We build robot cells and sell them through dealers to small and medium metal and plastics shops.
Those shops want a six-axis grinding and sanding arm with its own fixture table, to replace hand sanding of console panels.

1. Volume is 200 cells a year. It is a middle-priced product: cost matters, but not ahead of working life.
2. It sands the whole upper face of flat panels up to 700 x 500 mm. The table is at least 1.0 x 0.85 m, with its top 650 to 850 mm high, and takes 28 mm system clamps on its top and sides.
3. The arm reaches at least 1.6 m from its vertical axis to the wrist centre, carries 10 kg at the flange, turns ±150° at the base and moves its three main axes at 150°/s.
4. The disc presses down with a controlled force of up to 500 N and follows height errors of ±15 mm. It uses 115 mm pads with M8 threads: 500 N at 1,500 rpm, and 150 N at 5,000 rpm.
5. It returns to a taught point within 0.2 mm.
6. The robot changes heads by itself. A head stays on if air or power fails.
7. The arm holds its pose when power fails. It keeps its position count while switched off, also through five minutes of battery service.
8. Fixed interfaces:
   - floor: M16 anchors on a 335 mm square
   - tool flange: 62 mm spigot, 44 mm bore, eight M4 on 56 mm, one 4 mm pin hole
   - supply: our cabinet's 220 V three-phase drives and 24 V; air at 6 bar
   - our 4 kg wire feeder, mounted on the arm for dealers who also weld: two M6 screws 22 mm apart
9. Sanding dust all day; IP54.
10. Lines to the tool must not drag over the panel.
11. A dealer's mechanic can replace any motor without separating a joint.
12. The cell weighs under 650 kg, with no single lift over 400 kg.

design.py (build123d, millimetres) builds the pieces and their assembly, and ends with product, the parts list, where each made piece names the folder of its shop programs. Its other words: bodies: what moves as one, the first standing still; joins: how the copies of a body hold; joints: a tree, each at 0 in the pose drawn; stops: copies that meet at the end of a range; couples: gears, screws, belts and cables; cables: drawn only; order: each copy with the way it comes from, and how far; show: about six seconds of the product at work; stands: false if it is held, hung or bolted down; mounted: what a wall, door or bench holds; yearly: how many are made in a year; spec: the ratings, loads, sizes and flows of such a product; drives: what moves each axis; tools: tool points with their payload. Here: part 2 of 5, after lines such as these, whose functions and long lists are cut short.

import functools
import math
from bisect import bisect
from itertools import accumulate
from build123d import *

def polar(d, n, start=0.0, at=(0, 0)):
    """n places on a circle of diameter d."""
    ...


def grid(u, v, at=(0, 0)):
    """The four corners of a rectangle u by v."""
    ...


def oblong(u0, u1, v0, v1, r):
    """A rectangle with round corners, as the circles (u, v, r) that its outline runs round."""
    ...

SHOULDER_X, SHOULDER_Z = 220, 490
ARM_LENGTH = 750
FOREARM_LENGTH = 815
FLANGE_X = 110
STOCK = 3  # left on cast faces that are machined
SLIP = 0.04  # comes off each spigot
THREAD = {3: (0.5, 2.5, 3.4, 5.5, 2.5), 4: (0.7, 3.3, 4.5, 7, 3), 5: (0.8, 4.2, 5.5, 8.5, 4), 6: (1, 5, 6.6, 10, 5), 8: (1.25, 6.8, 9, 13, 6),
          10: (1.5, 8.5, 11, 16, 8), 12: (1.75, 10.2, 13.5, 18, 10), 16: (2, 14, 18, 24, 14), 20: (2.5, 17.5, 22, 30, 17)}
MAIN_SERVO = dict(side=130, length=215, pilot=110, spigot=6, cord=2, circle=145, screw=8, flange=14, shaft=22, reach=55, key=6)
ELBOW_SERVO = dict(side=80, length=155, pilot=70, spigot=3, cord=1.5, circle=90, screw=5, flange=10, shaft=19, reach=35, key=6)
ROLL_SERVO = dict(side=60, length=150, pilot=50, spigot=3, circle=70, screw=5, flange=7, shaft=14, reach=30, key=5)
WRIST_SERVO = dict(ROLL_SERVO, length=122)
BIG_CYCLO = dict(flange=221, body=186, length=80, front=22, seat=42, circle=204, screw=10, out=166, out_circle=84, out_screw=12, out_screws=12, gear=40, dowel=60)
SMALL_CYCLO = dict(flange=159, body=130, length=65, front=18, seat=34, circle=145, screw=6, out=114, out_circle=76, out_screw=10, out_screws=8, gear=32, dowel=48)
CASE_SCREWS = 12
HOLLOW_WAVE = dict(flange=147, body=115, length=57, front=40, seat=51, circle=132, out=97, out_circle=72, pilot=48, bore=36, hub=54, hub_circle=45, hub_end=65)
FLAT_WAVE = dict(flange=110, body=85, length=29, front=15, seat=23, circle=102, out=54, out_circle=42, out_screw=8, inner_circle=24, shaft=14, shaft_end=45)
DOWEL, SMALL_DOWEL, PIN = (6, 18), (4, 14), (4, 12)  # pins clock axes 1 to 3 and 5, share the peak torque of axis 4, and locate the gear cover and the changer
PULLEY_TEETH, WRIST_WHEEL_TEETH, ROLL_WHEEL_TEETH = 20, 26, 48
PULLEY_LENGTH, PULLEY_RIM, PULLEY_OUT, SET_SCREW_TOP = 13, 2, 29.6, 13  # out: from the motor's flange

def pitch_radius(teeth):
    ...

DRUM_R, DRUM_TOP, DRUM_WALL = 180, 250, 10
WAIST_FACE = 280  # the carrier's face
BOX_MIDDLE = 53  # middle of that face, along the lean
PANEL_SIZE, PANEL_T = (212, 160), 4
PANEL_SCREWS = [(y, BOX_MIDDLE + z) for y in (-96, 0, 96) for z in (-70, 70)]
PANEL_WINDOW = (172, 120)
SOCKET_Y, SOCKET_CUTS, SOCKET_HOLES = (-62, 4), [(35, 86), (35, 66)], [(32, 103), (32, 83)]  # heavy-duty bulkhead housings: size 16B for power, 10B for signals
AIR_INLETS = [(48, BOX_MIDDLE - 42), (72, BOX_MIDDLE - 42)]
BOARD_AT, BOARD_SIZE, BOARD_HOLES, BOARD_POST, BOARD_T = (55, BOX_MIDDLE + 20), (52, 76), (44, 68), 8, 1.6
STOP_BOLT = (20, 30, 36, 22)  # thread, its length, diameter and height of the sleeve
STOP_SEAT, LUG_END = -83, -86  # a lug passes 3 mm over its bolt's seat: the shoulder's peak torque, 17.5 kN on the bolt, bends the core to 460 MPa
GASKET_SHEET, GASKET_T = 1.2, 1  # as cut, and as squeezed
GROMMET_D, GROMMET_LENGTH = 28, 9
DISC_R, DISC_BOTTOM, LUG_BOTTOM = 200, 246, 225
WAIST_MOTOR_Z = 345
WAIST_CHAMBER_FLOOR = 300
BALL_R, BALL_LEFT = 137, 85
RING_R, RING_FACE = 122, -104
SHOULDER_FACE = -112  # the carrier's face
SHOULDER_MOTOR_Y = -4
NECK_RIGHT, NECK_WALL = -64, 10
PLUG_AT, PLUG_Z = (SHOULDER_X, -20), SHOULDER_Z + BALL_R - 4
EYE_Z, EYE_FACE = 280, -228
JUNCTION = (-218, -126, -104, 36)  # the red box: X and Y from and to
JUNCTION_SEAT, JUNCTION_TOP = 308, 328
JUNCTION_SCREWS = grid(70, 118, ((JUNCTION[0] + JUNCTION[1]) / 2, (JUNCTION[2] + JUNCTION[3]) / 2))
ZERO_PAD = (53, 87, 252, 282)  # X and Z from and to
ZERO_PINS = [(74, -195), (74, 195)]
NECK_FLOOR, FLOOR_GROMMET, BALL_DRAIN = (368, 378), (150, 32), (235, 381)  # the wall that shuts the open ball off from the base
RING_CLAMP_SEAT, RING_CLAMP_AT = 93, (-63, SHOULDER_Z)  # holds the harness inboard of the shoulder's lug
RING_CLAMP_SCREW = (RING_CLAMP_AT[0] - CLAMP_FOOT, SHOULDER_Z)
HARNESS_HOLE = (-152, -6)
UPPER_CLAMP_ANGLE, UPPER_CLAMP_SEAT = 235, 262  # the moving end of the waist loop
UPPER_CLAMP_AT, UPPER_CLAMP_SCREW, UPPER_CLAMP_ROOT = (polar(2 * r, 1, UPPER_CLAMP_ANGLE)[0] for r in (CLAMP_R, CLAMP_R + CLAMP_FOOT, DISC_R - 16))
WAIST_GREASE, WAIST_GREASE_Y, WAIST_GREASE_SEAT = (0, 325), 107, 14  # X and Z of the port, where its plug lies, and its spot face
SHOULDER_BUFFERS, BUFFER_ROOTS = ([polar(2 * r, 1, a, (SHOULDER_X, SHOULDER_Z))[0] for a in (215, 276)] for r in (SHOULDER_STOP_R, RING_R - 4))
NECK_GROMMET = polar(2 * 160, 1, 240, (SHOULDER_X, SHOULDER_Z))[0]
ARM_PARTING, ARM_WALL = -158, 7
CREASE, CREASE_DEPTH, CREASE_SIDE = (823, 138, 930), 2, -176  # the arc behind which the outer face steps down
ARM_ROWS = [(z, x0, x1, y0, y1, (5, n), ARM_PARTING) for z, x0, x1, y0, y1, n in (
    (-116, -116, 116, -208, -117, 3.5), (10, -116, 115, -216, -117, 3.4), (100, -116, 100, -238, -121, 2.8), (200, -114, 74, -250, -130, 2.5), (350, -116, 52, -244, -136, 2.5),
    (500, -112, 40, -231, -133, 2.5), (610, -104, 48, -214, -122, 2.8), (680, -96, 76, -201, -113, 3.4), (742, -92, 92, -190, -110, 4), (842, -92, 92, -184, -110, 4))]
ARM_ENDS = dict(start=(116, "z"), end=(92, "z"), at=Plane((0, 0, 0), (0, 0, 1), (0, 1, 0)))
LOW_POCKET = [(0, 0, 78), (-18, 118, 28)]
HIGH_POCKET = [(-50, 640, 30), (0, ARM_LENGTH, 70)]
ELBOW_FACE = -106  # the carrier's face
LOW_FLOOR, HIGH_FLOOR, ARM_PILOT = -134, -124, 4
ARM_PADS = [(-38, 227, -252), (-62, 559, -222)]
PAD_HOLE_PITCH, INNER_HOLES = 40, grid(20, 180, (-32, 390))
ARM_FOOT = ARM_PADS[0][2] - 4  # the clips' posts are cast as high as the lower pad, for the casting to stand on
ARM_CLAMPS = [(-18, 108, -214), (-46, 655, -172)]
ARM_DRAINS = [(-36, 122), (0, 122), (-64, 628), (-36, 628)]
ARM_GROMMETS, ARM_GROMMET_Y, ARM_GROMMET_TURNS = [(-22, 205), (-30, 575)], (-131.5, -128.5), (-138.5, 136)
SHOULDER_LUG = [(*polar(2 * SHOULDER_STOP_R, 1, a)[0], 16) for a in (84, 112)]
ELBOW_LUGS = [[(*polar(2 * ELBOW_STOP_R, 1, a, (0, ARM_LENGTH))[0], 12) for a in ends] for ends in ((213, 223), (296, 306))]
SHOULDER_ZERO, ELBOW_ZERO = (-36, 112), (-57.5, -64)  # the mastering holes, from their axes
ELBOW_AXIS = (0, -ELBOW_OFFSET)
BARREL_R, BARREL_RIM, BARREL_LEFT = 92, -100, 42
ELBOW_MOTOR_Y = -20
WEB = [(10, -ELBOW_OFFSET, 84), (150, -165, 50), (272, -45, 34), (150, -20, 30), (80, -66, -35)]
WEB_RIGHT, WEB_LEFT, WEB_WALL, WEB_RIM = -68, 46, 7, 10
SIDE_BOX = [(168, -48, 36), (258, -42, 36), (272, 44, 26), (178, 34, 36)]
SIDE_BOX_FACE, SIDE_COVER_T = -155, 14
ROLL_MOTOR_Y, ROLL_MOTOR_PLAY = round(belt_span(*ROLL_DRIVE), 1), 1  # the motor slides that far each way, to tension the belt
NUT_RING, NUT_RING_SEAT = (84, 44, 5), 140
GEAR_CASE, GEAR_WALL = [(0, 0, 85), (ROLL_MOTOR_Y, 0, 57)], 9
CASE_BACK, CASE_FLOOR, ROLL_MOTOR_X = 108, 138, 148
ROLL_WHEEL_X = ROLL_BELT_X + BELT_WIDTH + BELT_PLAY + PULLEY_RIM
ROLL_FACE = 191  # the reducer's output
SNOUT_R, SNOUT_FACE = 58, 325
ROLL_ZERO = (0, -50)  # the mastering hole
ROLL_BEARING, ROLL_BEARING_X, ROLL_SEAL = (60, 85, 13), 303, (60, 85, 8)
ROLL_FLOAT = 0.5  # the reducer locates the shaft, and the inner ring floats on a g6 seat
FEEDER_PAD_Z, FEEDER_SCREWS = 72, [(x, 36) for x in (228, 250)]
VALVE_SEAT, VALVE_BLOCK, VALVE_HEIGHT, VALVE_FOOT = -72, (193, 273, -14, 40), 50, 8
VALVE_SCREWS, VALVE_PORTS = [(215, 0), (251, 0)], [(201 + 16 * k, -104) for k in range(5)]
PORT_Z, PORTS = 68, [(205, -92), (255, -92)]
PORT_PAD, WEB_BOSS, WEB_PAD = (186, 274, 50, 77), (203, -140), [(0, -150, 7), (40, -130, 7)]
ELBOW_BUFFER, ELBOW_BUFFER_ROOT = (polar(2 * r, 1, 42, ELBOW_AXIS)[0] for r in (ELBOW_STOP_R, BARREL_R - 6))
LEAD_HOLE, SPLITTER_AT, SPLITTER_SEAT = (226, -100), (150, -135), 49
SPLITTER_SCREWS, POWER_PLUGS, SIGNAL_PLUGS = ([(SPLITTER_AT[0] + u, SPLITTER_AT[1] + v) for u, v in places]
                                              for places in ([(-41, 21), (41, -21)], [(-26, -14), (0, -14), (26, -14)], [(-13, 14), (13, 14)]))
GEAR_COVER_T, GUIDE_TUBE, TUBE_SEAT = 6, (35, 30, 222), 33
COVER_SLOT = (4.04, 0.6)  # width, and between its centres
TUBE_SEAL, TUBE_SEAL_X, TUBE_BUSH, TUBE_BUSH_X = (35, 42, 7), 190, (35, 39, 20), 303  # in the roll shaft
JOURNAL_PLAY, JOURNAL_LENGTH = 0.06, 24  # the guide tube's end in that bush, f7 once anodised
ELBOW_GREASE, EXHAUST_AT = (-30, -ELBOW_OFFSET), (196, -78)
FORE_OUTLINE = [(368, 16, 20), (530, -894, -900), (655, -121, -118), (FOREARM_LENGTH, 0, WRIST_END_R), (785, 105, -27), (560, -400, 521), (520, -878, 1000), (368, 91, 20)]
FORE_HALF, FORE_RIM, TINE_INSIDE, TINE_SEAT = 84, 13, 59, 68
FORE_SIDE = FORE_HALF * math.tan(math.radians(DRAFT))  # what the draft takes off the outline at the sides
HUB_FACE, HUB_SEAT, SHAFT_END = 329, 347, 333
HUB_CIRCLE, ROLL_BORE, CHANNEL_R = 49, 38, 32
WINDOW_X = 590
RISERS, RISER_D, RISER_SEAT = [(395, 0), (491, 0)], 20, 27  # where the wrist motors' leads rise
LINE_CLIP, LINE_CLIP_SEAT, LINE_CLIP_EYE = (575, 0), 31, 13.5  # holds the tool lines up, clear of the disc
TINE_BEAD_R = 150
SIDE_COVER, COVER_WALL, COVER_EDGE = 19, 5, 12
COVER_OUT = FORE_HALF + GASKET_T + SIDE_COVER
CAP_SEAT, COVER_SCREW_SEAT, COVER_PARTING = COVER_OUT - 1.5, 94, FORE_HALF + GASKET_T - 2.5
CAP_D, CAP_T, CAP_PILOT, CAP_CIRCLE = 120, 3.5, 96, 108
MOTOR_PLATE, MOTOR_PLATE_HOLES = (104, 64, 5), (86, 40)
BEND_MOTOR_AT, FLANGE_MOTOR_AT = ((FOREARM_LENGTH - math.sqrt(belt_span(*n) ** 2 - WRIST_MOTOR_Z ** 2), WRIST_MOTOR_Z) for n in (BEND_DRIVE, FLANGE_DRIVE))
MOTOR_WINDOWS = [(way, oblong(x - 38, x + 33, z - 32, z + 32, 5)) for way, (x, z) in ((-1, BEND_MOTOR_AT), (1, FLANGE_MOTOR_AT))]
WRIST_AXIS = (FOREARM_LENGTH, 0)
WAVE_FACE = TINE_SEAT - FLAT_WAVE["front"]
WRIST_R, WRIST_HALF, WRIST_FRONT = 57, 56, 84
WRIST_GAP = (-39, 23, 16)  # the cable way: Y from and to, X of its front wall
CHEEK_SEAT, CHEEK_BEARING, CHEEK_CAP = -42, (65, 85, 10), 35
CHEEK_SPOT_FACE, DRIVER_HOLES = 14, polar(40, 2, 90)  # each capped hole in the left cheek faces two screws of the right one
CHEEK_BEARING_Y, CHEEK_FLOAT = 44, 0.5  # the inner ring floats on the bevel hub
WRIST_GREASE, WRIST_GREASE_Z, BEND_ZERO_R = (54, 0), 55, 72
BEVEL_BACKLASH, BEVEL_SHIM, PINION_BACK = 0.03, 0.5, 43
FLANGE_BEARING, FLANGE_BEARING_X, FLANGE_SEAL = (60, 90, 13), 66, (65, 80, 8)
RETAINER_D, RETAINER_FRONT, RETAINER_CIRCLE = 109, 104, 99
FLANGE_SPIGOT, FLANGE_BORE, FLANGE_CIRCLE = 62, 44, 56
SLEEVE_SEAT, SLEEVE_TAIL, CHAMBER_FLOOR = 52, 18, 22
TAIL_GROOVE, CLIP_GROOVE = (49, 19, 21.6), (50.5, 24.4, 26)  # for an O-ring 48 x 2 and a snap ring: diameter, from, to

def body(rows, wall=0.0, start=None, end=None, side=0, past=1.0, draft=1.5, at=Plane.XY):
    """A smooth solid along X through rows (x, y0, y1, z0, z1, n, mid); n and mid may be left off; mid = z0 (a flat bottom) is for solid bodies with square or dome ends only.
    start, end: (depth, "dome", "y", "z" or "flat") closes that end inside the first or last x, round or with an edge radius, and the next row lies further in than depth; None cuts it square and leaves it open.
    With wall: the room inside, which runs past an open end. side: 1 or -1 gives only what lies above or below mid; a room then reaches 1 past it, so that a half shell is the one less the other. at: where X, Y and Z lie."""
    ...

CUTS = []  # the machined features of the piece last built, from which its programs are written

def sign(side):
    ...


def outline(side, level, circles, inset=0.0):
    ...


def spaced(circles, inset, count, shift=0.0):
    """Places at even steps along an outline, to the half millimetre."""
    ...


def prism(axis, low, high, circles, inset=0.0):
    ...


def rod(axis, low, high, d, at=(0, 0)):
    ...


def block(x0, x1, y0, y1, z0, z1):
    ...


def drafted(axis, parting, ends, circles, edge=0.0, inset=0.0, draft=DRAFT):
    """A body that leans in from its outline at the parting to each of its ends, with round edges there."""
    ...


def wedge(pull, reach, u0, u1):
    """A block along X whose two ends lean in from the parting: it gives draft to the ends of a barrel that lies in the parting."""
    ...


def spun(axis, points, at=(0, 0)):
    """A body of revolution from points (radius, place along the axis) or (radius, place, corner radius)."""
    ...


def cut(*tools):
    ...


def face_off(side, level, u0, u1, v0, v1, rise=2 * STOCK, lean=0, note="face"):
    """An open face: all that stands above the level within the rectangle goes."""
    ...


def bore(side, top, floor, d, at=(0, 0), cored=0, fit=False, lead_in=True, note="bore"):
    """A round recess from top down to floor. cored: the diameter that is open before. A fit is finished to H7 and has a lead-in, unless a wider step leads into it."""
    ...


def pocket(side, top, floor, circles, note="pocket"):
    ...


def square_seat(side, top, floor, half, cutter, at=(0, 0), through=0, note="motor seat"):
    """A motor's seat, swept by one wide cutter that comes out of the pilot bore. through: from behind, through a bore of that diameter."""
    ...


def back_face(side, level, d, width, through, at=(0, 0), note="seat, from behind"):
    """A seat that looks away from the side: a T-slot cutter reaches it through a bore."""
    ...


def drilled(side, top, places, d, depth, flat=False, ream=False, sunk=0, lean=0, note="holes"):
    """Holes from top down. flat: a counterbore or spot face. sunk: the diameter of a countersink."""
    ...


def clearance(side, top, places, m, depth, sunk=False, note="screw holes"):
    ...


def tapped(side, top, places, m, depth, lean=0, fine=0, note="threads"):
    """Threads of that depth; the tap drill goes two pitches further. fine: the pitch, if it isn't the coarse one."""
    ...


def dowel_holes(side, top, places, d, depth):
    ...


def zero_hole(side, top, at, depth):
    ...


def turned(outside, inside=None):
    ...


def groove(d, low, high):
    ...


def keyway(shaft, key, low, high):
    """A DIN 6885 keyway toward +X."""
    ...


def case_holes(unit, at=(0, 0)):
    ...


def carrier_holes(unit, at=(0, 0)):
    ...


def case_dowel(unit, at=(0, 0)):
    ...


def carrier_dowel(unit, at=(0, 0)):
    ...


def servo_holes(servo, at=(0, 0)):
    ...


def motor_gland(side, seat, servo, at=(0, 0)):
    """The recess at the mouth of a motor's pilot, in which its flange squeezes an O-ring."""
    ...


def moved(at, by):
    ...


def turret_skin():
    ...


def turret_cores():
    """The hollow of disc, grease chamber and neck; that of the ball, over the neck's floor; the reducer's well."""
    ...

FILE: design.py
def make_turret():
    unit, servo, axis = BIG_CYCLO, MAIN_SERVO, (SHOULDER_X, SHOULDER_Z)
    seat = SHOULDER_FACE + unit["seat"]
    with BuildPart() as turret:
        add(turret_skin())
        cut(*turret_cores())
        bore("-Z", DISC_BOTTOM - 4, DISC_BOTTOM, 2 * DISC_R + 2, cored=2 * DISC_R - 46, note="rim")
        bore("-Z", DISC_BOTTOM, DRUM_TOP + 2, 2 * DRUM_R + 5, cored=2 * DISC_R - 46, note="labyrinth over the drum")
        bore("-Z", WAIST_FACE - ARM_PILOT - STOCK, WAIST_FACE - ARM_PILOT, 188, cored=unit["gear"], note="carrier boss")
        bore("-Z", WAIST_FACE - ARM_PILOT, WAIST_FACE, unit["out"], cored=unit["gear"], fit=True, note="carrier pilot")
        bore("-Z", WAIST_FACE, WAIST_CHAMBER_FLOOR + STOCK + 1, unit["gear"] + 8, note="way for the input gear")
        clearance("-Z", WAIST_FACE, carrier_holes(unit), unit["out_screw"], 24, note="carrier holes")
        dowel_holes("-Z", WAIST_FACE, carrier_dowel(unit), DOWEL[0], DOWEL[1] / 2 + 1)
        drilled("-Z", NECK_FLOOR[0], [FLOOR_GROMMET], GROMMET_D, NECK_FLOOR[1] - NECK_FLOOR[0] + 1, flat=True, note="hole for the shoulder motor's leads")
        bore("-Z", UPPER_CLAMP_SEAT - STOCK - 1, UPPER_CLAMP_SEAT, 24, UPPER_CLAMP_SCREW, note="seat of the harness clamp")
        tapped("-Z", UPPER_CLAMP_SEAT, [UPPER_CLAMP_SCREW], 6, 12)
        drilled("-Y", -WAIST_GREASE_Y - 14, [WAIST_GREASE], WAIST_GREASE_SEAT, 14, flat=True, note="spot face of the grease port")
        tapped("-Y", -WAIST_GREASE_Y, [WAIST_GREASE], 10, 12, fine=1, note="grease port")
        drilled("-Y", 13 - WAIST_GREASE_Y, [WAIST_GREASE], 6, 44, note="grease way")
        square_seat("+Z", WAIST_MOTOR_Z + 8, WAIST_MOTOR_Z, servo["side"] / 2 + 4, 50)
        bore("+Z", WAIST_MOTOR_Z + 5, WAIST_MOTOR_Z, servo["pilot"] - 1, cored=servo["pilot"] - 10, note="way in for the face mill")
        bore("+Z", WAIST_MOTOR_Z, WAIST_CHAMBER_FLOOR + STOCK + 4, servo["pilot"], cored=servo["pilot"] - 8, fit=True, lead_in=False, note="motor pilot")
        bore("+Z", WAIST_CHAMBER_FLOOR + STOCK + 4, WAIST_CHAMBER_FLOOR, servo["pilot"] - 2, cored=unit["gear"], note="floor of the grease chamber")
        motor_gland("+Z", WAIST_MOTOR_Z, servo)
        tapped("+Z", WAIST_MOTOR_Z, servo_holes(servo), servo["screw"], 19)
        pocket("+Z", JUNCTION_SEAT + 14, JUNCTION_SEAT, oblong(JUNCTION[0] - 8, JUNCTION[1] + 4, JUNCTION[2] - 8, JUNCTION[3] + 8, 11), note="junction box seat")
        bore("+Z", JUNCTION_SEAT, 268, 40, HARNESS_HOLE, note="harness hole")
        tapped("+Z", JUNCTION_SEAT, JUNCTION_SCREWS, 5, 11, note="junction box threads")
        drilled("+Z", JUNCTION_SEAT, JUNCTION_SCREWS, THREAD[5][1], 36, note="their holes go through")
        for at in ZERO_PINS:
            zero_hole("+Z", ZERO_PAD[3], at, 34)
        bore("+Z", PLUG_Z + 8, PLUG_Z, 54, (SHOULDER_X, -9), note="plug seat")
        tapped("+Z", PLUG_Z, [PLUG_AT], 12, 15, fine=1.5)
        drilled("+Z", PLUG_Z - 16, [PLUG_AT], 8, 68, note="grease way")
        bore("-Y", RING_FACE - STOCK, RING_FACE, 2 * RING_R + 6, axis, cored=unit["flange"] - 8, note="ring")
        bore("-Y", RING_FACE, seat - STOCK, unit["flange"] + 3, axis, cored=unit["flange"] - 7, note="room for the reducer's flange")
        bore("-Y", seat - STOCK, seat, unit["flange"] + 3, axis, cored=unit["body"] - 8, note="reducer seat")
        bore("-Y", seat, SHOULDER_FACE + unit["length"] + 1, unit["body"], axis, cored=unit["body"] - 8, fit=True, note="reducer pilot")
        tapped("-Y", seat, case_holes(unit, axis), unit["screw"], 24)
        dowel_holes("-Y", seat, case_dowel(unit, axis), DOWEL[0], DOWEL[1] / 2 + 1)
        zero_hole("-Y", RING_FACE, moved(axis, SHOULDER_ZERO), 10)
        for at in SHOULDER_BUFFERS:
            bore("-Y", STOP_SEAT - STOCK, STOP_SEAT, 40, at, note="buffer seat")
        tapped("-Y", STOP_SEAT, SHOULDER_BUFFERS, STOP_BOLT[0], STOP_BOLT[1] + 4)
        bore("-Y", NECK_RIGHT - 1, NECK_RIGHT + 13, GROMMET_D, NECK_GROMMET, note="hole for the grommet")
        bore("-Y", EYE_FACE - STOCK, EYE_FACE, 40, (0, EYE_Z), note="eye bolt seat")
        tapped("-Y", EYE_FACE, [(0, EYE_Z)], 12, 25)
        bore("+Y", SHOULDER_MOTOR_Y + STOCK, SHOULDER_MOTOR_Y, 180, axis, note="motor seat")
        bore("+Y", SHOULDER_MOTOR_Y, SHOULDER_FACE + unit["length"] + 2, servo["pilot"], axis, fit=True, lead_in=False, note="motor pilot")
        motor_gland("+Y", SHOULDER_MOTOR_Y, servo, axis)
        tapped("+Y", SHOULDER_MOTOR_Y, servo_holes(servo, axis), servo["screw"], 18)
        drilled("+Y", BALL_LEFT + 6, [BALL_DRAIN], 6, 42, note="drain of the ball")
        pocket("-Y", RING_FACE, RING_CLAMP_AT[0] - 8, [(RING_CLAMP_SEAT - 11, SHOULDER_Z + z, 11) for z in (-18, 18)], note="seat of the harness clamp")
        tapped("-X", RING_CLAMP_SEAT, [RING_CLAMP_SCREW], 6, 18)
    return turret.part


@functools.cache
def arm_skin():
    with BuildPart() as skin:
        add(body(ARM_ROWS, **ARM_ENDS))
        cut(block(-150, 130, -270, CREASE_SIDE, 230, 870) - rod("Y", -280, -100, 2 * CREASE[2], CREASE[:2]) - body(ARM_ROWS, CREASE_DEPTH, **ARM_ENDS))
        add(drafted("Y", -150, (SHOULDER_FACE + ARM_PILOT + STOCK,), [(0, 0, 108)]))
        add(drafted("Y", -150, (ELBOW_FACE + ARM_PILOT + STOCK,), [(0, ARM_LENGTH, 84)]))
        add(drafted("Y", -150, (LUG_END,), SHOULDER_LUG, 3))
        add([drafted("Y", ARM_PARTING, (LUG_END, ARM_PARTING - 8), lug, 3) for lug in ELBOW_LUGS])
        add([drafted("Y", -170, (y - 4,), [(x - 24, z, 11), (x + 24, z, 11)], 3) for x, z, y in ARM_PADS])
    return skin.part


@functools.cache
def arm_cores():
    floors = [rod("Y", LOW_FLOOR - STOCK, -90, 196), rod("Y", HIGH_FLOOR - STOCK, -90, 152, (0, ARM_LENGTH))]
    windows = [prism("Y", -275, -165, LOW_POCKET), prism("Y", -275, -150, HIGH_POCKET)]
    posts = [drafted("Y", -100, (ARM_FOOT,), [(x, z, 12)]) for x, z, _ in ARM_CLAMPS]
    return (body(ARM_ROWS, ARM_WALL, **ARM_ENDS).fuse(*windows).cut(*floors).cut(*posts),)


def make_lower_arm():
    with BuildPart() as arm:
        add(arm_skin())
        cut(*arm_cores())
        for unit, at, face, floor, boss in ((BIG_CYCLO, (0, 0), SHOULDER_FACE, LOW_FLOOR, 218), (SMALL_CYCLO, (0, ARM_LENGTH), ELBOW_FACE, HIGH_FLOOR, 170)):
            bore("+Y", face + ARM_PILOT + STOCK, face + ARM_PILOT, boss, at, note="boss")
            bore("+Y", face + ARM_PILOT, face, unit["out"], at, fit=True, note="carrier pilot")
            clearance("+Y", face, carrier_holes(unit, at), unit["out_screw"], face - floor + STOCK + 1)
            bore("-Y", floor - STOCK, floor, unit["out_circle"] + 2 * unit["out_screw"] + 2, at, note="screw seat")
            dowel_holes("+Y", face, carrier_dowel(unit, at), DOWEL[0], DOWEL[1] / 2 + 1)
            tapped("+Y", face, [at], 10, face - floor + 2, fine=1, note="grease outlet")
        drilled("+Y", -110, ARM_DRAINS, 5, 50, note="drain holes")
        zero_hole("+Y", -116, SHOULDER_ZERO, 20)
        zero_hole("+Y", -108, moved((0, ARM_LENGTH), ELBOW_ZERO), 20)
        tapped("+Y", -132, INNER_HOLES, 5, 13, note="threads for a hose pack")
        for x, z, y in ARM_PADS:
            tapped("-Y", y - 4, polar(PAD_HOLE_PITCH, 2, 0, (x, z)), 6, 8, note="threads for a hose pack")
        for at, y in zip(ARM_GROMMETS, ARM_GROMMET_Y):
            bore("+Y", y + 6, y, GROMMET_D + 6, at, note="seat of the grommet")
            bore("+Y", y, y - GROMMET_LENGTH - 1, GROMMET_D, at, note="harness hole")
        for x, z, y in ARM_CLAMPS:
            bore("-Y", ARM_FOOT, y, 22, (x, z), note="clip seat")
            tapped("-Y", y, [(x, z)], 6, 14)
    return arm.part


@functools.cache
def elbow_skin():
    with BuildPart() as skin:
        add(drafted("Y", 0, (BARREL_LEFT, BARREL_RIM - STOCK), [(*ELBOW_AXIS, BARREL_R + 1)], 3))
        add(drafted("Y", 0, (WEB_LEFT, WEB_RIGHT), WEB, 18))
        add(spun("X", [(0, 128), (84, 128), (83, 160, 8), (74, 168, 4), (70, 202, 5), (61, 208, 6), (SNOUT_R, SNOUT_FACE + 6), (0, SNOUT_FACE + 6)]) & wedge("Y", 100, 120, SNOUT_FACE + STOCK + 1))
        add(prism("X", 90, 170, GEAR_CASE) & drafted("Y", 0, (200, -200), oblong(CASE_BACK - 7, ROLL_MOTOR_X + 7, -120, 120, 8), draft=1.2))
        add(drafted("Y", 0, (SIDE_BOX_FACE - STOCK,), SIDE_BOX, inset=-4))
        add(drafted("Y", -50, (-128,), oblong(CASE_BACK + 4, 150, -42, 42, 8), 4))
        add(drafted("Y", 0, (52,), oblong(198, 262, 20, FEEDER_PAD_Z + STOCK, 6), 3))
        add([drafted("Y", 20, (SPLITTER_SEAT + STOCK,), [(*at, 9)]) for at in SPLITTER_SCREWS])
        add(drafted("Y", -20, (STOP_SEAT - STOCK,), [(*ELBOW_BUFFER, 21), (*ELBOW_BUFFER_ROOT, 21)]))
        add([drafted("Y", 0, (-118,), oblong(*PORT_PAD, 6), 2), drafted("Y", -50, (WEB_RIGHT - 5,), [(*WEB_BOSS, 11)], 2), drafted("Y", 0, (-44, 22), WEB_PAD, 2)])
    return skin.part


@functools.cache
def elbow_cores():
    """The belt case with the bore of axis 4; the web with the side box; the barrel of axis 3."""
    unit, wave = SMALL_CYCLO, HOLLOW_WAVE
    step = ROLL_FACE - wave["front"] - STOCK
    roll = spun("X", [(0, 120), (72, 120), (72, step), (54, step), (54, ROLL_FACE + 2, 4), (46, ROLL_FACE + 14, 4), (46, ROLL_BEARING_X - 7, 3), (38, ROLL_BEARING_X - 6), (38, 370), (0, 372)])
    gears = roll.fuse(prism("X", 65, CASE_FLOOR, GEAR_CASE, GEAR_WALL))
    barrel = spun("X", [(0, 90), (90, 90), (90, 142), (83, 146), (82, 156), (73, 166), (68, 196), (54, 208), (53, 340), (0, 340)])
    web = drafted("Y", 0, (WEB_LEFT - WEB_WALL, WEB_RIGHT + WEB_WALL), WEB, 10, WEB_RIM).fuse(prism("Y", SIDE_BOX_FACE - 45, -20, SIDE_BOX, 10), prism("Y", -120, -60, oblong(CASE_BACK + 14, 165, -32, 32, 5)))
    web = web.cut(barrel, rod("Y", -120, 60, 2 * BARREL_R - 4, ELBOW_AXIS), rod("Y", -120, -38, 40, ELBOW_BUFFER), *[rod("Y", VALVE_SEAT - STOCK, 0, 26, at) for at in VALVE_SCREWS],
                  *[rod("Z", PORT_Z - 12, 80, 26, at) for at in PORTS], *[rod("Y", 31, 60, 16, at) for at in SPLITTER_SCREWS])
    seat, floor = ELBOW_FACE + unit["seat"] - STOCK, ELBOW_FACE + unit["length"] + 3
    well = spun("Y", [(0, -140), (unit["flange"] / 2 - 3, -140), (unit["flange"] / 2 - 2, seat), (unit["body"] / 2 - STOCK, seat), (unit["body"] / 2 - STOCK, floor, 5), (31, floor),
                      (31, ELBOW_MOTOR_Y + STOCK), (78, ELBOW_MOTOR_Y + STOCK, 6), (80, BARREL_LEFT - 10, 6), (68, BARREL_LEFT - 8), (67, 85), (0, 85)], ELBOW_AXIS)
    return gears, web, well


SIDE_COVER_SCREWS = spaced(SIDE_BOX, 5, 4, 0.2)
GEAR_COVER_SCREWS, GEAR_COVER_PINS = spaced(GEAR_CASE, GEAR_WALL / 2, 8), spaced(GEAR_CASE, GEAR_WALL / 2, 2, 0.125)


def make_elbow_housing():
    unit, wave, motor_at = SMALL_CYCLO, HOLLOW_WAVE, (ROLL_MOTOR_Y, 0)
    seat, step, opening = ELBOW_FACE + unit["seat"], ROLL_FACE - wave["front"], ROLL_SERVO["pilot"] + 2 * ROLL_MOTOR_PLAY
    with BuildPart() as housing:
        add(elbow_skin())
        cut(*elbow_cores())
        bore("-Y", BARREL_RIM - STOCK, BARREL_RIM, 2 * BARREL_R + 2, ELBOW_AXIS, cored=unit["flange"] - 8, note="rim")
        bore("-Y", BARREL_RIM, seat, unit["flange"] + 3, ELBOW_AXIS, cored=unit["body"] - 8, note="reducer seat")
        bore("-Y", seat, ELBOW_FACE + unit["length"] + 1, unit["body"], ELBOW_AXIS, cored=unit["body"] - 8, fit=True, note="reducer pilot")
        tapped("-Y", seat, case_holes(unit, ELBOW_AXIS), unit["screw"], 17)
        dowel_holes("-Y", seat, case_dowel(unit, ELBOW_AXIS), DOWEL[0], DOWEL[1] / 2 + 1)
        zero_hole("-Y", BARREL_RIM, moved(ELBOW_AXIS, ELBOW_ZERO), 10)
        face_off("-Y", SIDE_BOX_FACE, 122, 308, -94, 80, note="cover face")
        tapped("-Y", SIDE_BOX_FACE, SIDE_COVER_SCREWS, 4, 11)
        drilled("-Y", STOP_SEAT - STOCK, [ELBOW_BUFFER], 40, STOCK, flat=True, note="buffer seat")
        tapped("-Y", STOP_SEAT, [ELBOW_BUFFER], STOP_BOLT[0], STOP_BOLT[1] + 4)
        drilled("-Y", VALVE_SEAT - STOCK, VALVE_SCREWS, 28, STOCK, flat=True, note="seats of the valve block")
        tapped("-Y", VALVE_SEAT, VALVE_SCREWS, 5, 14)
        bore("+Y", ELBOW_MOTOR_Y + STOCK, ELBOW_MOTOR_Y, 120, ELBOW_AXIS, cored=60, note="motor seat")
        bore("+Y", ELBOW_MOTOR_Y, ELBOW_FACE + unit["length"] + 2, ELBOW_SERVO["pilot"], ELBOW_AXIS, cored=60, fit=True, lead_in=False, note="motor pilot")
        motor_gland("+Y", ELBOW_MOTOR_Y, ELBOW_SERVO, ELBOW_AXIS)
        tapped("+Y", ELBOW_MOTOR_Y, servo_holes(ELBOW_SERVO, ELBOW_AXIS), ELBOW_SERVO["screw"], 13)
        drilled("+Y", WEB_LEFT + 1, [LEAD_HOLE], GROMMET_D, 12, flat=True, note="hole for the air lines")
        tapped("+Y", WEB_LEFT, [EXHAUST_AT], 10, 10, fine=1, note="exhaust of the valves")
        tapped("-X", -BARREL_R - 1, [ELBOW_GREASE], 10, 13, fine=1, note="grease port")
        drilled("-X", 13 - BARREL_R, [ELBOW_GREASE], 6, 48, note="grease way")
        drilled("+Y", SPLITTER_SEAT + STOCK, SPLITTER_SCREWS, 18, STOCK, flat=True, note="seats of the splitter")
        tapped("+Y", SPLITTER_SEAT, SPLITTER_SCREWS, 5, 11)
        face_off("-X", CASE_BACK, -90, 180, -87, 90, rise=10, note="cover face")
        bore("-X", CASE_FLOOR - 1, step, wave["flange"] + 3, cored=106, note="reducer seat")
        bore("-X", step, ROLL_FACE, wave["body"], cored=106, fit=True, note="reducer pilot")
        tapped("-X", step, case_holes(wave), 5, 11)
        bore("-X", CASE_FLOOR, NUT_RING_SEAT, NUT_RING[0] + 4 * ROLL_MOTOR_PLAY, motor_at, note="seat of the nut ring")
        bore("-X", NUT_RING_SEAT, ROLL_MOTOR_X + 9, opening, motor_at, note="opening for the motor")
        square_seat("-X", ROLL_MOTOR_X, ROLL_MOTOR_X + 8, 36, 48, motor_at, opening, note="motor seat, from behind")
        drilled("-X", NUT_RING_SEAT, servo_holes(ROLL_SERVO, motor_at), ROLL_SERVO["screw"] + 2 * ROLL_MOTOR_PLAY, ROLL_MOTOR_X - NUT_RING_SEAT + 1, note="screw holes")
        tapped("-X", CASE_BACK, GEAR_COVER_SCREWS, 4, 11)
        dowel_holes("-X", CASE_BACK, GEAR_COVER_PINS, PIN[0], 8)
        zero_hole("+X", SNOUT_FACE, ROLL_ZERO, 10)
        bore("+X", SNOUT_FACE + STOCK + 2, SNOUT_FACE, 2 * SNOUT_R + 4, cored=74, note="snout")
        bore("+X", SNOUT_FACE, ROLL_BEARING_X, ROLL_BEARING[1] - 0.03, cored=74, fit=True, note="bearing seat")
        pocket("+Z", FEEDER_PAD_Z + 6, FEEDER_PAD_Z, oblong(196, 280, -48, 58, 9), note="feeder pad")
        tapped("+Z", FEEDER_PAD_Z, FEEDER_SCREWS, 6, 15)
        drilled("+Z", 76, PORTS, 26, 76 - PORT_Z, flat=True, note="port seats")
        tapped("+Z", PORT_Z, PORTS, 12, 16, fine=1.5)
    return housing.part


@functools.cache
def forearm_skin():
    with BuildPart() as skin:
        add(drafted("Y", 0, (FORE_HALF + STOCK, -FORE_HALF - STOCK), FORE_OUTLINE))
        add(spun("X", [(0, HUB_FACE - 6), (SNOUT_R, HUB_FACE - 6), (SNOUT_R + 1, 362, 8), (CHANNEL_R + 6, 392), (0, 394)]) & wedge("Y", 80, HUB_FACE - STOCK - 1, 420))
        for way in (-1, 1):  # the channels that the belts run in
            cut(drafted("Y", way * (FORE_HALF + STOCK + 1), (way * (TINE_SEAT + 2),), FORE_OUTLINE, 3, FORE_SIDE + FORE_RIM, 2))
    return skin.part


@functools.cache
def forearm_cores():
    """The way under the arch with the gap of the fork; the motor room with its two windows."""
    fork = prism("Z", -125, 160, [(WINDOW_X + TINE_INSIDE, 0, TINE_INSIDE), (880, 0, TINE_INSIDE)])
    channel = rod("X", HUB_SEAT + STOCK, 650, 2 * CHANNEL_R).fuse(prism("Z", -85, -3, oblong(372, 650, -CHANNEL_R + 1, CHANNEL_R - 1, 10)), rod("X", 290, 360, ROLL_BORE - 6))
    room = (prism("Y", -TINE_INSIDE, TINE_INSIDE, FORE_OUTLINE, 7) & block(362, WINDOW_X - 7, -70, 70, 0, 130)) - rod("X", 300, 700, 2 * CHANNEL_R + 10)
    windows = [prism("Y", *sorted((way * 40, way * (FORE_HALF + 25))), window) for way, window in MOTOR_WINDOWS]
    beads = [spun("Y", [(TINE_BEAD_R + r, way * (TINE_INSIDE - h)) for r, h in ((-5, -1), (-1, 1.2), (1, 1.2), (5, -1))], WRIST_AXIS) & block(0, 700, -70, 70, 8, 85) for way in (-1, 1)]
    pads = [rod("Z", RISER_SEAT, CHANNEL_R + 1, RISER_D + 8, at) for at in RISERS] + [rod("Z", LINE_CLIP_SEAT, CHANNEL_R + 1, 13, LINE_CLIP)]
    boss = prism("Z", 0, LINE_CLIP_SEAT + 16, [(*LINE_CLIP, 8), (WINDOW_X, 0, 8)])
    return fork.fuse(channel).cut(*beads, *pads), (room - boss).fuse(*windows)


FORE_COVER_SCREWS = [(385, 7.5), (560, 15.5), (765.5, -50.5), (885.5, -8), (757, 74.5), (600, 109.5), (383, 102.5)]  # clear of the belts
FLAT_OUTPUT_HOLES = polar(FLAT_WAVE["inner_circle"], 6, 30)
FLAT_WAVE_HOLES = polar(FLAT_WAVE["circle"], CASE_SCREWS, 15)
CHEEK_HOLES = [p for a in (67.5, 112.5) for p in polar(FLAT_WAVE["out_circle"], 2, a)]  # above and below the axis, clear of the barrel
CHEEK_DOWEL = polar(FLAT_WAVE["out_circle"], 1, 180)
HUB_HOLES, HUB_DOWELS = polar(HUB_CIRCLE, 8, 22.5), polar(HUB_CIRCLE, 2)
ROLL_OUTPUT_HOLES = polar(HOLLOW_WAVE["out_circle"], 12)


def make_forearm():
    length, height, _ = MOTOR_PLATE
    with BuildPart() as forearm:
        add(forearm_skin())
        cut(*forearm_cores())
        for side, (x, z) in (("-Y", BEND_MOTOR_AT), ("+Y", FLANGE_MOTOR_AT)):
            way = sign(side)
            face_off(side, way * FORE_HALF, 340, 905, -90, 130, note="cover face")
            bore(side, way * (TINE_SEAT + 3), way * TINE_SEAT, FLAT_WAVE["flange"] + 4, WRIST_AXIS, note="reducer seat")
            bore(side, way * TINE_SEAT, way * (TINE_INSIDE - 1), FLAT_WAVE["body"], WRIST_AXIS, fit=True, note="reducer pilot")
            pocket(side, way * FORE_HALF, way * TINE_SEAT, oblong(x - length / 2 - 4, x + length / 2 + 4, z - height / 2 - 1, z + height / 2 + 1, 7), note="seat of the motor plate")
            tapped(side, way * TINE_SEAT, [(FOREARM_LENGTH + u, v) for u, v in FLAT_WAVE_HOLES] + grid(*MOTOR_PLATE_HOLES, (x, z)), 4, 12.5)
            tapped(side, way * FORE_HALF, FORE_COVER_SCREWS, 4, 11)
        bore("-X", HUB_FACE - STOCK - 2, HUB_FACE, 2 * SNOUT_R + 4, cored=ROLL_BORE - 8, note="hub face")
        bore("-X", HUB_FACE, SHAFT_END, ROLL_BEARING[0], cored=ROLL_BORE - 8, fit=True, note="shaft pilot")
        bore("-X", SHAFT_END, HUB_SEAT + STOCK + 1, ROLL_BORE, cored=ROLL_BORE - 8, note="cable way")
        back_face("-X", HUB_SEAT, 60, 5, ROLL_BORE, note="screw seat, from behind")
        clearance("-X", SHAFT_END, HUB_HOLES, 5, HUB_SEAT - SHAFT_END + 1)
        dowel_holes("-X", SHAFT_END, HUB_DOWELS, DOWEL[0], DOWEL[1] / 2 + 1)
        zero_hole("-X", HUB_FACE, ROLL_ZERO, 46)
        zero_hole("-Y", -FORE_HALF, (FOREARM_LENGTH + BEND_ZERO_R, 0), FORE_HALF - TINE_INSIDE + 1)
        drilled("-Z", RISER_SEAT, RISERS, RISER_D, 11, note="holes for the grommets")
        tapped("-Z", LINE_CLIP_SEAT, [LINE_CLIP], 6, 10)
    return forearm.part


@functools.cache
def wrist_skin():
    end = WRIST_HALF + STOCK + 0.5
    with BuildPart() as skin:
        add([rod("Y", -end - 2, end + 2, 2 * WRIST_R), rod("X", 2, WRIST_FRONT + 6, 2 * WRIST_R - 3)])
        add(drafted("Z", 0, (70, -70), oblong(-90, WRIST_FRONT + STOCK + 0.5, -end, end, 3)), mode=Mode.INTERSECT)
    return skin.part


@functools.cache
def wrist_cores():
    """The cable way behind the barrel, the barrel's bore, and the gear chamber in the left cheek."""
    y0, y1, front = WRIST_GAP
    way = prism("Z", -85, 85, oblong(-85, front, y0, y1, 4))
    cheek = spun("Y", [(0, 31), (34, 31, 4), (34, CHEEK_BEARING_Y + STOCK), (39.5, CHEEK_BEARING_Y + STOCK), (39.5, 90), (0, 90)])
    return (way.fuse(spun("X", [(0, 0), (22, 0), (22, CHAMBER_FLOOR + STOCK), (39, CHAMBER_FLOOR + STOCK, 4), (39, 120), (0, 122)]), cheek),)


@functools.cache
def cover_skin(side):
    return drafted("Y", sign(side) * COVER_PARTING, (sign(side) * COVER_OUT,), FORE_OUTLINE, COVER_EDGE, FORE_SIDE, 2)


@functools.cache
def cover_core(side):
    """The hollow for the belt; what lies beyond the parting is its print."""
    way = sign(side)
    floor, end = way * (COVER_OUT - COVER_WALL), way * (COVER_PARTING - 15)
    hollow = drafted("Y", way * COVER_PARTING, (floor,), FORE_OUTLINE, 7, FORE_SIDE + COVER_WALL - 0.5, 2) + drafted("Y", way * COVER_PARTING, (end,), FORE_OUTLINE, 0, FORE_SIDE + COVER_WALL - 0.5, 2)
    relief = drafted("Y", floor - way, (floor + way,), [(*(FLANGE_MOTOR_AT if way > 0 else BEND_MOTOR_AT), 26)], draft=20)  # over the motor's pulley
    return hollow + relief - [rod("Y", floor + way, way * COVER_PARTING, 13, at) for at in FORE_COVER_SCREWS]


def side_cover(side):
    way, inside = sign(side), "-Y" if side == "+Y" else "+Y"
    with BuildPart() as cover:
        add(cover_skin(side))
        cut(cover_core(side))
        face_off(inside, way * (FORE_HALF + GASKET_T), 340, 905, -90, 130, note="joint face")
        bore(side, way * COVER_OUT, way * CAP_SEAT, CAP_D + 1, WRIST_AXIS, note="seat of the cap")
        bore(side, way * CAP_SEAT, way * (COVER_OUT - COVER_WALL - 1), CAP_PILOT, WRIST_AXIS, note="opening under the cap")
        drilled(side, way * COVER_OUT, FORE_COVER_SCREWS, 8, COVER_OUT - COVER_SCREW_SEAT, flat=True, note="counterbores")
        clearance(side, way * COVER_SCREW_SEAT, FORE_COVER_SCREWS, 4, COVER_SCREW_SEAT - FORE_HALF)
        tapped(side, way * CAP_SEAT, polar(CAP_CIRCLE, 3, 0, WRIST_AXIS), 3, COVER_WALL)
    return cover.part


def make_right_side_cover():
    return side_cover("-Y")


def make_left_side_cover():
    return side_cover("+Y")


RETAINER_HOLES = polar(RETAINER_CIRCLE, 8, 22.5)


def make_wrist_body():
    with BuildPart() as wrist:
        add(wrist_skin())
        cut(*wrist_cores())
        bore("+X", WRIST_FRONT + 4, WRIST_FRONT, 2 * WRIST_R + 2, cored=76, note="front face")
        bore("+X", WRIST_FRONT, FLANGE_BEARING_X, FLANGE_BEARING[1], cored=76, fit=True, note="bearing seat")
        bore("+X", FLANGE_BEARING_X, CHAMBER_FLOOR, 84, cored=42, note="gear chamber")
        bore("+X", CHAMBER_FLOOR, WRIST_GAP[2] - 1, SLEEVE_SEAT + 0.3, cored=42, fit=True, note="bore for the tail's seal")
        tapped("+X", WRIST_FRONT, RETAINER_HOLES, 4, 11)
        for side in ("+Y", "-Y"):
            bore(side, sign(side) * (WRIST_HALF + 4), sign(side) * WRIST_HALF, 2 * WRIST_R + 2, note="cheek")
        bore("+Y", WRIST_HALF, CHEEK_BEARING_Y, CHEEK_BEARING[1] - 0.03, cored=66, fit=True, note="bearing seat")
        bore("+Y", CHEEK_BEARING_Y, 28, 79, note="gear chamber")
        for at in DRIVER_HOLES:
            bore("+Y", 28, WRIST_GAP[1] - 5, CHEEK_CAP, at, note="driver hole")
        drilled("+Y", WRIST_GAP[0] + 5, CHEEK_HOLES, CHEEK_SPOT_FACE, WRIST_GAP[0] + 5 - CHEEK_SEAT, flat=True, note="screw seats")
        bore("-Y", -WRIST_HALF, -WAVE_FACE, FLAT_WAVE["out"], fit=True, note="reducer pilot")
        clearance("-Y", -WAVE_FACE, CHEEK_HOLES, FLAT_WAVE["out_screw"], WAVE_FACE + CHEEK_SEAT + 1)
        dowel_holes("-Y", -WAVE_FACE, CHEEK_DOWEL, DOWEL[0], DOWEL[1] / 2 + 1)
        zero_hole("-Y", -WRIST_HALF, (BEND_ZERO_R, 0), 7)
        for side in ("+Z", "-Z"):
            tapped(side, sign(side) * (WRIST_GREASE_Z + 1), [WRIST_GREASE], 10, 16, fine=1, note="grease port")
    return wrist.part


# ---------------------------------------------------------------- Covers, plates and the board
SOCKET_SCREWS = [p for y, holes in zip(SOCKET_Y, SOCKET_HOLES) for p in grid(*holes, (y, BOX_MIDDLE))]

BOARD_SCREWS = grid(*BOARD_HOLES, BOARD_AT)
BOARD_PLUG, CELL_X = (12, 22), -9  # on the board
BOARD_PLUG_AT = (BOARD_AT[0] + BOARD_PLUG[0], BOARD_AT[1] + BOARD_PLUG[1])
SUPERCAP, SUPERCAP_AT = (16, 9.5), moved(BOARD_AT, (13, -8))  # diameter and height; beside the cell
EARTH_STUD, LUG_T, LUG_LENGTH = (-29, BOX_MIDDLE - 50), 0.8, 16
PANEL_OUTLINE = oblong(-PANEL_SIZE[0] / 2, PANEL_SIZE[0] / 2, BOX_MIDDLE - PANEL_SIZE[1] / 2, BOX_MIDDLE + PANEL_SIZE[1] / 2, 8)


def flat_blank(thickness, circles, holes=(), windows=()):
    """Laser-cut sheet on z = 0: an outline, round holes (u, v, d) and windows."""
    CUTS.append(dict(kind="blank", thickness=thickness, circles=circles, holes=holes, windows=windows))
    inner = [outline("+Z", 0, [(u, v, d / 2)]) for u, v, d in holes] + [outline("+Z", 0, w) for w in windows]
    add(Solid.extrude(Face(outline("+Z", 0, circles), inner), (0, 0, thickness)))


def make_connector_plate():
    with BuildPart() as plate:
        flat_blank(PANEL_T, PANEL_OUTLINE, [(*p, THREAD[5][2]) for p in PANEL_SCREWS] + [(*p, 12.2) for p in AIR_INLETS],
                   [oblong(y - w / 2, y + w / 2, BOX_MIDDLE - h / 2, BOX_MIDDLE + h / 2, 3) for y, (w, h) in zip(SOCKET_Y, SOCKET_CUTS)])
        tapped("+Z", PANEL_T, SOCKET_SCREWS + [EARTH_STUD], 4, PANEL_T + 1.5)
        tapped("+Z", PANEL_T, BOARD_SCREWS, 3, PANEL_T + 1)
    return plate.part


def make_connector_gasket():
    w, h = PANEL_WINDOW
    with BuildPart() as gasket:
        flat_blank(GASKET_SHEET, PANEL_OUTLINE, [(*p, THREAD[5][2]) for p in PANEL_SCREWS], [oblong(-w / 2, w / 2, BOX_MIDDLE - h / 2, BOX_MIDDLE + h / 2, 8)])
    return gasket.part


def make_battery_board():
    """Feeds the six encoders from the lithium cell while the cabinet is off, and from the supercapacitor while the cell is changed."""
    with BuildPart() as board:
        with BuildSketch():
            Rectangle(*BOARD_SIZE)
            with Locations(*grid(*BOARD_HOLES)):
                Circle(1.6, mode=Mode.SUBTRACT)
            with Locations((CELL_X - 6, -23.25), (CELL_X + 6, 23.25)):  # pegs of the AA holder
                Circle(1.32, mode=Mode.SUBTRACT)
        extrude(amount=BOARD_T)
    return board.part


def make_junction_box():
    """Covers the harness hole, on liquid sealant."""
    x0, x1, y0, y1 = JUNCTION
    with BuildPart() as box:
        add(prism("Z", JUNCTION_SEAT, JUNCTION_TOP, oblong(x0, x1, y0, y1, 5)))
        fillet(box.faces().sort_by(Axis.Z)[-1].edges(), 2)
        cut(prism("Z", JUNCTION_SEAT, JUNCTION_TOP - 3, oblong(x0, x1, y0, y1, 5), 3))
        add([rod("Z", JUNCTION_SEAT, JUNCTION_TOP - 1, 17, at) for at in JUNCTION_SCREWS])
        cut(*[spun("Z", [(0, JUNCTION_SEAT), (2.9, JUNCTION_SEAT), (2.9, JUNCTION_SEAT + 8), (5, JUNCTION_SEAT + 8), (5, JUNCTION_TOP), (0, JUNCTION_TOP)], at) for at in JUNCTION_SCREWS])
        cut(rod("Z", JUNCTION_TOP - 4, JUNCTION_TOP, GROMMET_D, HARNESS_HOLE))  # for the waist motor's leads
    return box.part


def make_elbow_cover():
    face = SIDE_BOX_FACE - GASKET_T
    with BuildPart() as cover:
        add(drafted("Y", face, (face - SIDE_COVER_T,), SIDE_BOX, 7, -1, 6))
        cut(prism("Y", face - SIDE_COVER_T + 3, face, SIDE_BOX, 10))
        cut(*[spun("Y", [(0, face), (2.3, face), (2.3, face - 6), (3.8, face - 6), (3.8, face - SIDE_COVER_T), (0, face - SIDE_COVER_T)], at) for at in SIDE_COVER_SCREWS])
    return cover.part


def make_elbow_gasket():
    with BuildPart() as gasket:
        flat_blank(GASKET_SHEET, [(u, v, r + 1) for u, v, r in SIDE_BOX], [(*p, THREAD[4][2]) for p in SIDE_COVER_SCREWS], [[(u, v, r - 10) for u, v, r in SIDE_BOX]])
    return gasket.part


def make_gear_cover():
    """Closes the dry belt case of axis 4, on liquid sealant; its pins centre the guide tube, one in a hole and one in a slot that points at it."""
    (near, far), (width, travel) = GEAR_COVER_PINS, COVER_SLOT
    slant = math.degrees(math.atan2(far[1] - near[1], far[0] - near[0]))
    with BuildPart() as cover:
        flat_blank(GEAR_COVER_T, GEAR_CASE)
        clearance("+Z", GEAR_COVER_T, GEAR_COVER_SCREWS, 4, GEAR_COVER_T)
        bore("+Z", GEAR_COVER_T, -0.5, TUBE_SEAT, fit=True, note="seat of the guide tube")
        dowel_holes("+Z", GEAR_COVER_T, [near], PIN[0], GEAR_COVER_T + 0.5)
        pocket("+Z", GEAR_COVER_T, -0.5, [(*at, width / 2) for at in polar(travel, 2, slant, far)], note="slot for the second pin")
    return cover.part


def make_nut_ring():
    """Takes the roll motor's screws inside the belt case, and slides with the motor."""
    outer, inner, thickness = NUT_RING
    with BuildPart() as nut_ring:
        flat_blank(thickness, [(0, 0, outer / 2)], [(0, 0, inner)])
        tapped("+Z", thickness, servo_holes(ROLL_SERVO), ROLL_SERVO["screw"], thickness + 1.6)
    return nut_ring.part


def make_side_gasket():
    with BuildPart() as gasket:
        flat_blank(GASKET_SHEET, [(u, v, r - FORE_SIDE) for u, v, r in FORE_OUTLINE], [(*p, THREAD[4][2]) for p in FORE_COVER_SCREWS], [[(u, v, r - FORE_SIDE - FORE_RIM) for u, v, r in FORE_OUTLINE]])
    return gasket.part


def make_cap_gasket():
    with BuildPart() as gasket:
        flat_blank(GASKET_SHEET, [(0, 0, CAP_D / 2)], [(0, 0, CAP_PILOT + 0.5)] + [(*p, THREAD[3][2]) for p in polar(CAP_CIRCLE, 3)])
    return gasket.part


def make_wrist_cap():
    with BuildPart() as cap:
        turned([(CAP_PILOT - 0.2, -3.5, 0), (CAP_D, 0, CAP_T)])
        clearance("+Z", CAP_T, polar(CAP_CIRCLE, 3), 3, CAP_T, sunk=True)
    return cap.part


def make_motor_plate():
    """Slides on its slots to tension the belt."""
    length, height, thickness = MOTOR_PLATE
    with BuildPart() as plate:
        flat_blank(thickness, oblong(-length / 2, length / 2, -height / 2, height / 2, 6), [(0, 0, WRIST_SERVO["pilot"] + 0.3)],
                   [[(u - 2, v, 2.3), (u + 2, v, 2.3)] for u, v in grid(*MOTOR_PLATE_HOLES)])
        tapped("+Z", thickness, servo_holes(WRIST_SERVO), WRIST_SERVO["screw"], thickness + 1.6)
    return plate.part


# ---------------------------------------------------------------- Shafts and pulleys
def make_roll_shaft():
    """From the reducer's output, at z = 0, to the forearm's hub."""
    wave, seat, end = HOLLOW_WAVE, ROLL_BEARING_X - ROLL_FACE, SHAFT_END - ROLL_FACE
    seal, bush = TUBE_SEAL_X + TUBE_SEAL[2] - ROLL_FACE, TUBE_BUSH_X - ROLL_FACE
    with BuildPart() as shaft:
        turned([(wave["pilot"] - SLIP, -2, 0), (84, 0, 9), (63, 9, seat - ROLL_FLOAT), (ROLL_BEARING[0] - 0.02, seat - ROLL_FLOAT, seat + ROLL_BEARING[2]), (ROLL_BEARING[0] - SLIP, seat + ROLL_BEARING[2], end)],
               [(TUBE_SEAL[1], -2, seal), (ROLL_BORE - 1, seal, bush), (TUBE_BUSH[1], bush, end)])
        clearance("-Z", 0, ROLL_OUTPUT_HOLES, 5, 9)
        tapped("+Z", end, HUB_HOLES, 5, 13)
        dowel_holes("+Z", end, HUB_DOWELS, DOWEL[0], DOWEL[1] / 2 + 1)
    return shaft.part


def make_guide_tube():
    """Stands still in the hollow axis; hard anodised, for the seal and the bush that turn on it."""
    outer, inner, length = GUIDE_TUBE
    journal = length - JOURNAL_LENGTH
    with BuildPart() as tube:
        turned([(TUBE_SEAT + 0.05, 0, GEAR_COVER_T), (outer, GEAR_COVER_T, journal), (TUBE_BUSH[0] - JOURNAL_PLAY, journal, length)], [(inner, 0, length)])
    return tube.part


BELT_LAND, BELT_BACK, BELT_TOOTH = 0.57, 1.17, 1.9


def toothed(teeth, inside):
    """A pulley's body, with one flange: a belt's two pulleys face opposite ways."""
    tip = round(pitch_radius(teeth) - BELT_LAND, 2)
    turned([(2 * round(tip + 3.5), 0, PULLEY_RIM), (2 * tip, PULLEY_RIM, PULLEY_LENGTH)], inside)
    CUTS.append(dict(kind="grooves", side="+Z", level=PULLEY_LENGTH, floor=PULLEY_RIM, count=teeth, width=3.6, radius=tip - 0.45, note="tooth grooves"))
    cut(*[Rot(0, 0, 360 * k / teeth) * prism("Z", PULLEY_RIM, PULLEY_LENGTH, [(tip - 0.45, 0, 1.8), (tip + 3, 0, 1.8)]) for k in range(teeth)])
    return tip


def make_pulley(teeth=PULLEY_TEETH):
    servo, at = WRIST_SERVO, [(0, PULLEY_LENGTH / 2)]
    with BuildPart() as pulley:
        tip = toothed(teeth, [(servo["shaft"], 0, PULLEY_LENGTH)])
        keyway(servo["shaft"], servo["key"], 0, PULLEY_LENGTH)
        drilled("+X", tip, at, 4.5, tip - SET_SCREW_TOP, flat=True, note="relief")
        tapped("+X", SET_SCREW_TOP, at, 4, 8, note="set screw")
    return pulley.part


def make_wrist_wheel():
    return make_pulley(WRIST_WHEEL_TEETH)


def make_roll_wheel():
    """Sits on the wave generator's hub. With it the motor sees 1 kg cm2 in all, against 0.7 of its own rotor."""
    wave = HOLLOW_WAVE
    seat = ROLL_WHEEL_X - ROLL_FACE + wave["hub_end"]
    with BuildPart() as wheel:
        toothed(ROLL_WHEEL_TEETH, [(wave["hub"], 0, seat), (wave["bore"] + 1, seat, PULLEY_LENGTH)])
        clearance("+Z", PULLEY_LENGTH, polar(wave["hub_circle"], 6), 4, PULLEY_LENGTH - seat + 1)
    return wheel.part


def make_bevel_hub():
    """Sits on the reducer's output at z = 0, and carries the bevel pinion and the wrist's cheek bearing."""
    wave, shoulder, face = FLAT_WAVE, WAVE_FACE - CHEEK_BEARING_Y - CHEEK_BEARING[2] - CHEEK_FLOAT, WAVE_FACE - PINION_BACK - BEVEL_SHIM
    with BuildPart() as hub:
        turned([(69, -3, shoulder), (CHEEK_BEARING[0] - SLIP, shoulder, face), (16 - SLIP, face, face + 4.5)], [(wave["out"], -3, 0), (8, 0, face + 4.5)])
        clearance("+Z", face, FLAT_OUTPUT_HOLES, 5, face)
    return hub.part


def make_bevel_shim():
    """Its thickness is picked at assembly, to set the bevel pair's backlash."""
    with BuildPart() as shim:
        flat_blank(BEVEL_SHIM, [(0, 0, 27)], [(0, 0, 16.3)] + [(*p, THREAD[5][2]) for p in FLAT_OUTPUT_HOLES])
    return shim.part


def make_flange_sleeve():
    """Along z as along the wrist's X."""
    seat = FLANGE_BEARING_X + FLANGE_BEARING[2]
    with BuildPart() as sleeve:
        turned([(SLEEVE_SEAT, SLEEVE_TAIL, 36), (SLEEVE_SEAT + 0.03, 36, FLANGE_BEARING_X + 0.5), (FLANGE_BEARING[0] + 0.02, FLANGE_BEARING_X + 0.5, seat), (FLANGE_SEAL[0], seat, RETAINER_FRONT),
                (FLANGE_SPIGOT - 0.02, RETAINER_FRONT, FLANGE_X)], [(FLANGE_BORE, SLEEVE_TAIL, FLANGE_X)])
        groove(*TAIL_GROOVE)
        groove(*CLIP_GROOVE)
        tapped("+Z", FLANGE_X, polar(FLANGE_CIRCLE, 8, 22.5), 4, 9)
        drilled("+Z", FLANGE_X, [(0, FLANGE_CIRCLE / 2)], 4, 8, ream=True, note="pin hole")
        pocket("+X", SLEEVE_SEAT / 2 + 0.1, SLEEVE_SEAT / 2 - 2.5, [(0, 44, 3), (0, 58, 3)], note="key seat")
    return sleeve.part


def make_bearing_retainer():
    """Goes on with liquid sealant; its spigot is faced to suit, so that it nips the bearing's outer ring."""
    seat = FLANGE_BEARING_X + FLANGE_BEARING[2] - 0.03
    with BuildPart() as retainer:
        turned([(FLANGE_BEARING[1] - SLIP, seat, WRIST_FRONT), (RETAINER_D, WRIST_FRONT, RETAINER_FRONT - 8), (90, RETAINER_FRONT - 8, RETAINER_FRONT - 0.5)],
               [(79, seat, seat + 2), (72, seat + 2, RETAINER_FRONT - 8.5), (FLANGE_SEAL[1], RETAINER_FRONT - 8.5, RETAINER_FRONT - 0.5)])
        clearance("+Z", RETAINER_FRONT - 8, RETAINER_HOLES, 4, RETAINER_FRONT - 8 - WRIST_FRONT)
        zero_hole("+Z", RETAINER_FRONT - 8, (0, RETAINER_CIRCLE / 2), 8)  # a gauge plate pins it to the flange's pin hole
    return retainer.part
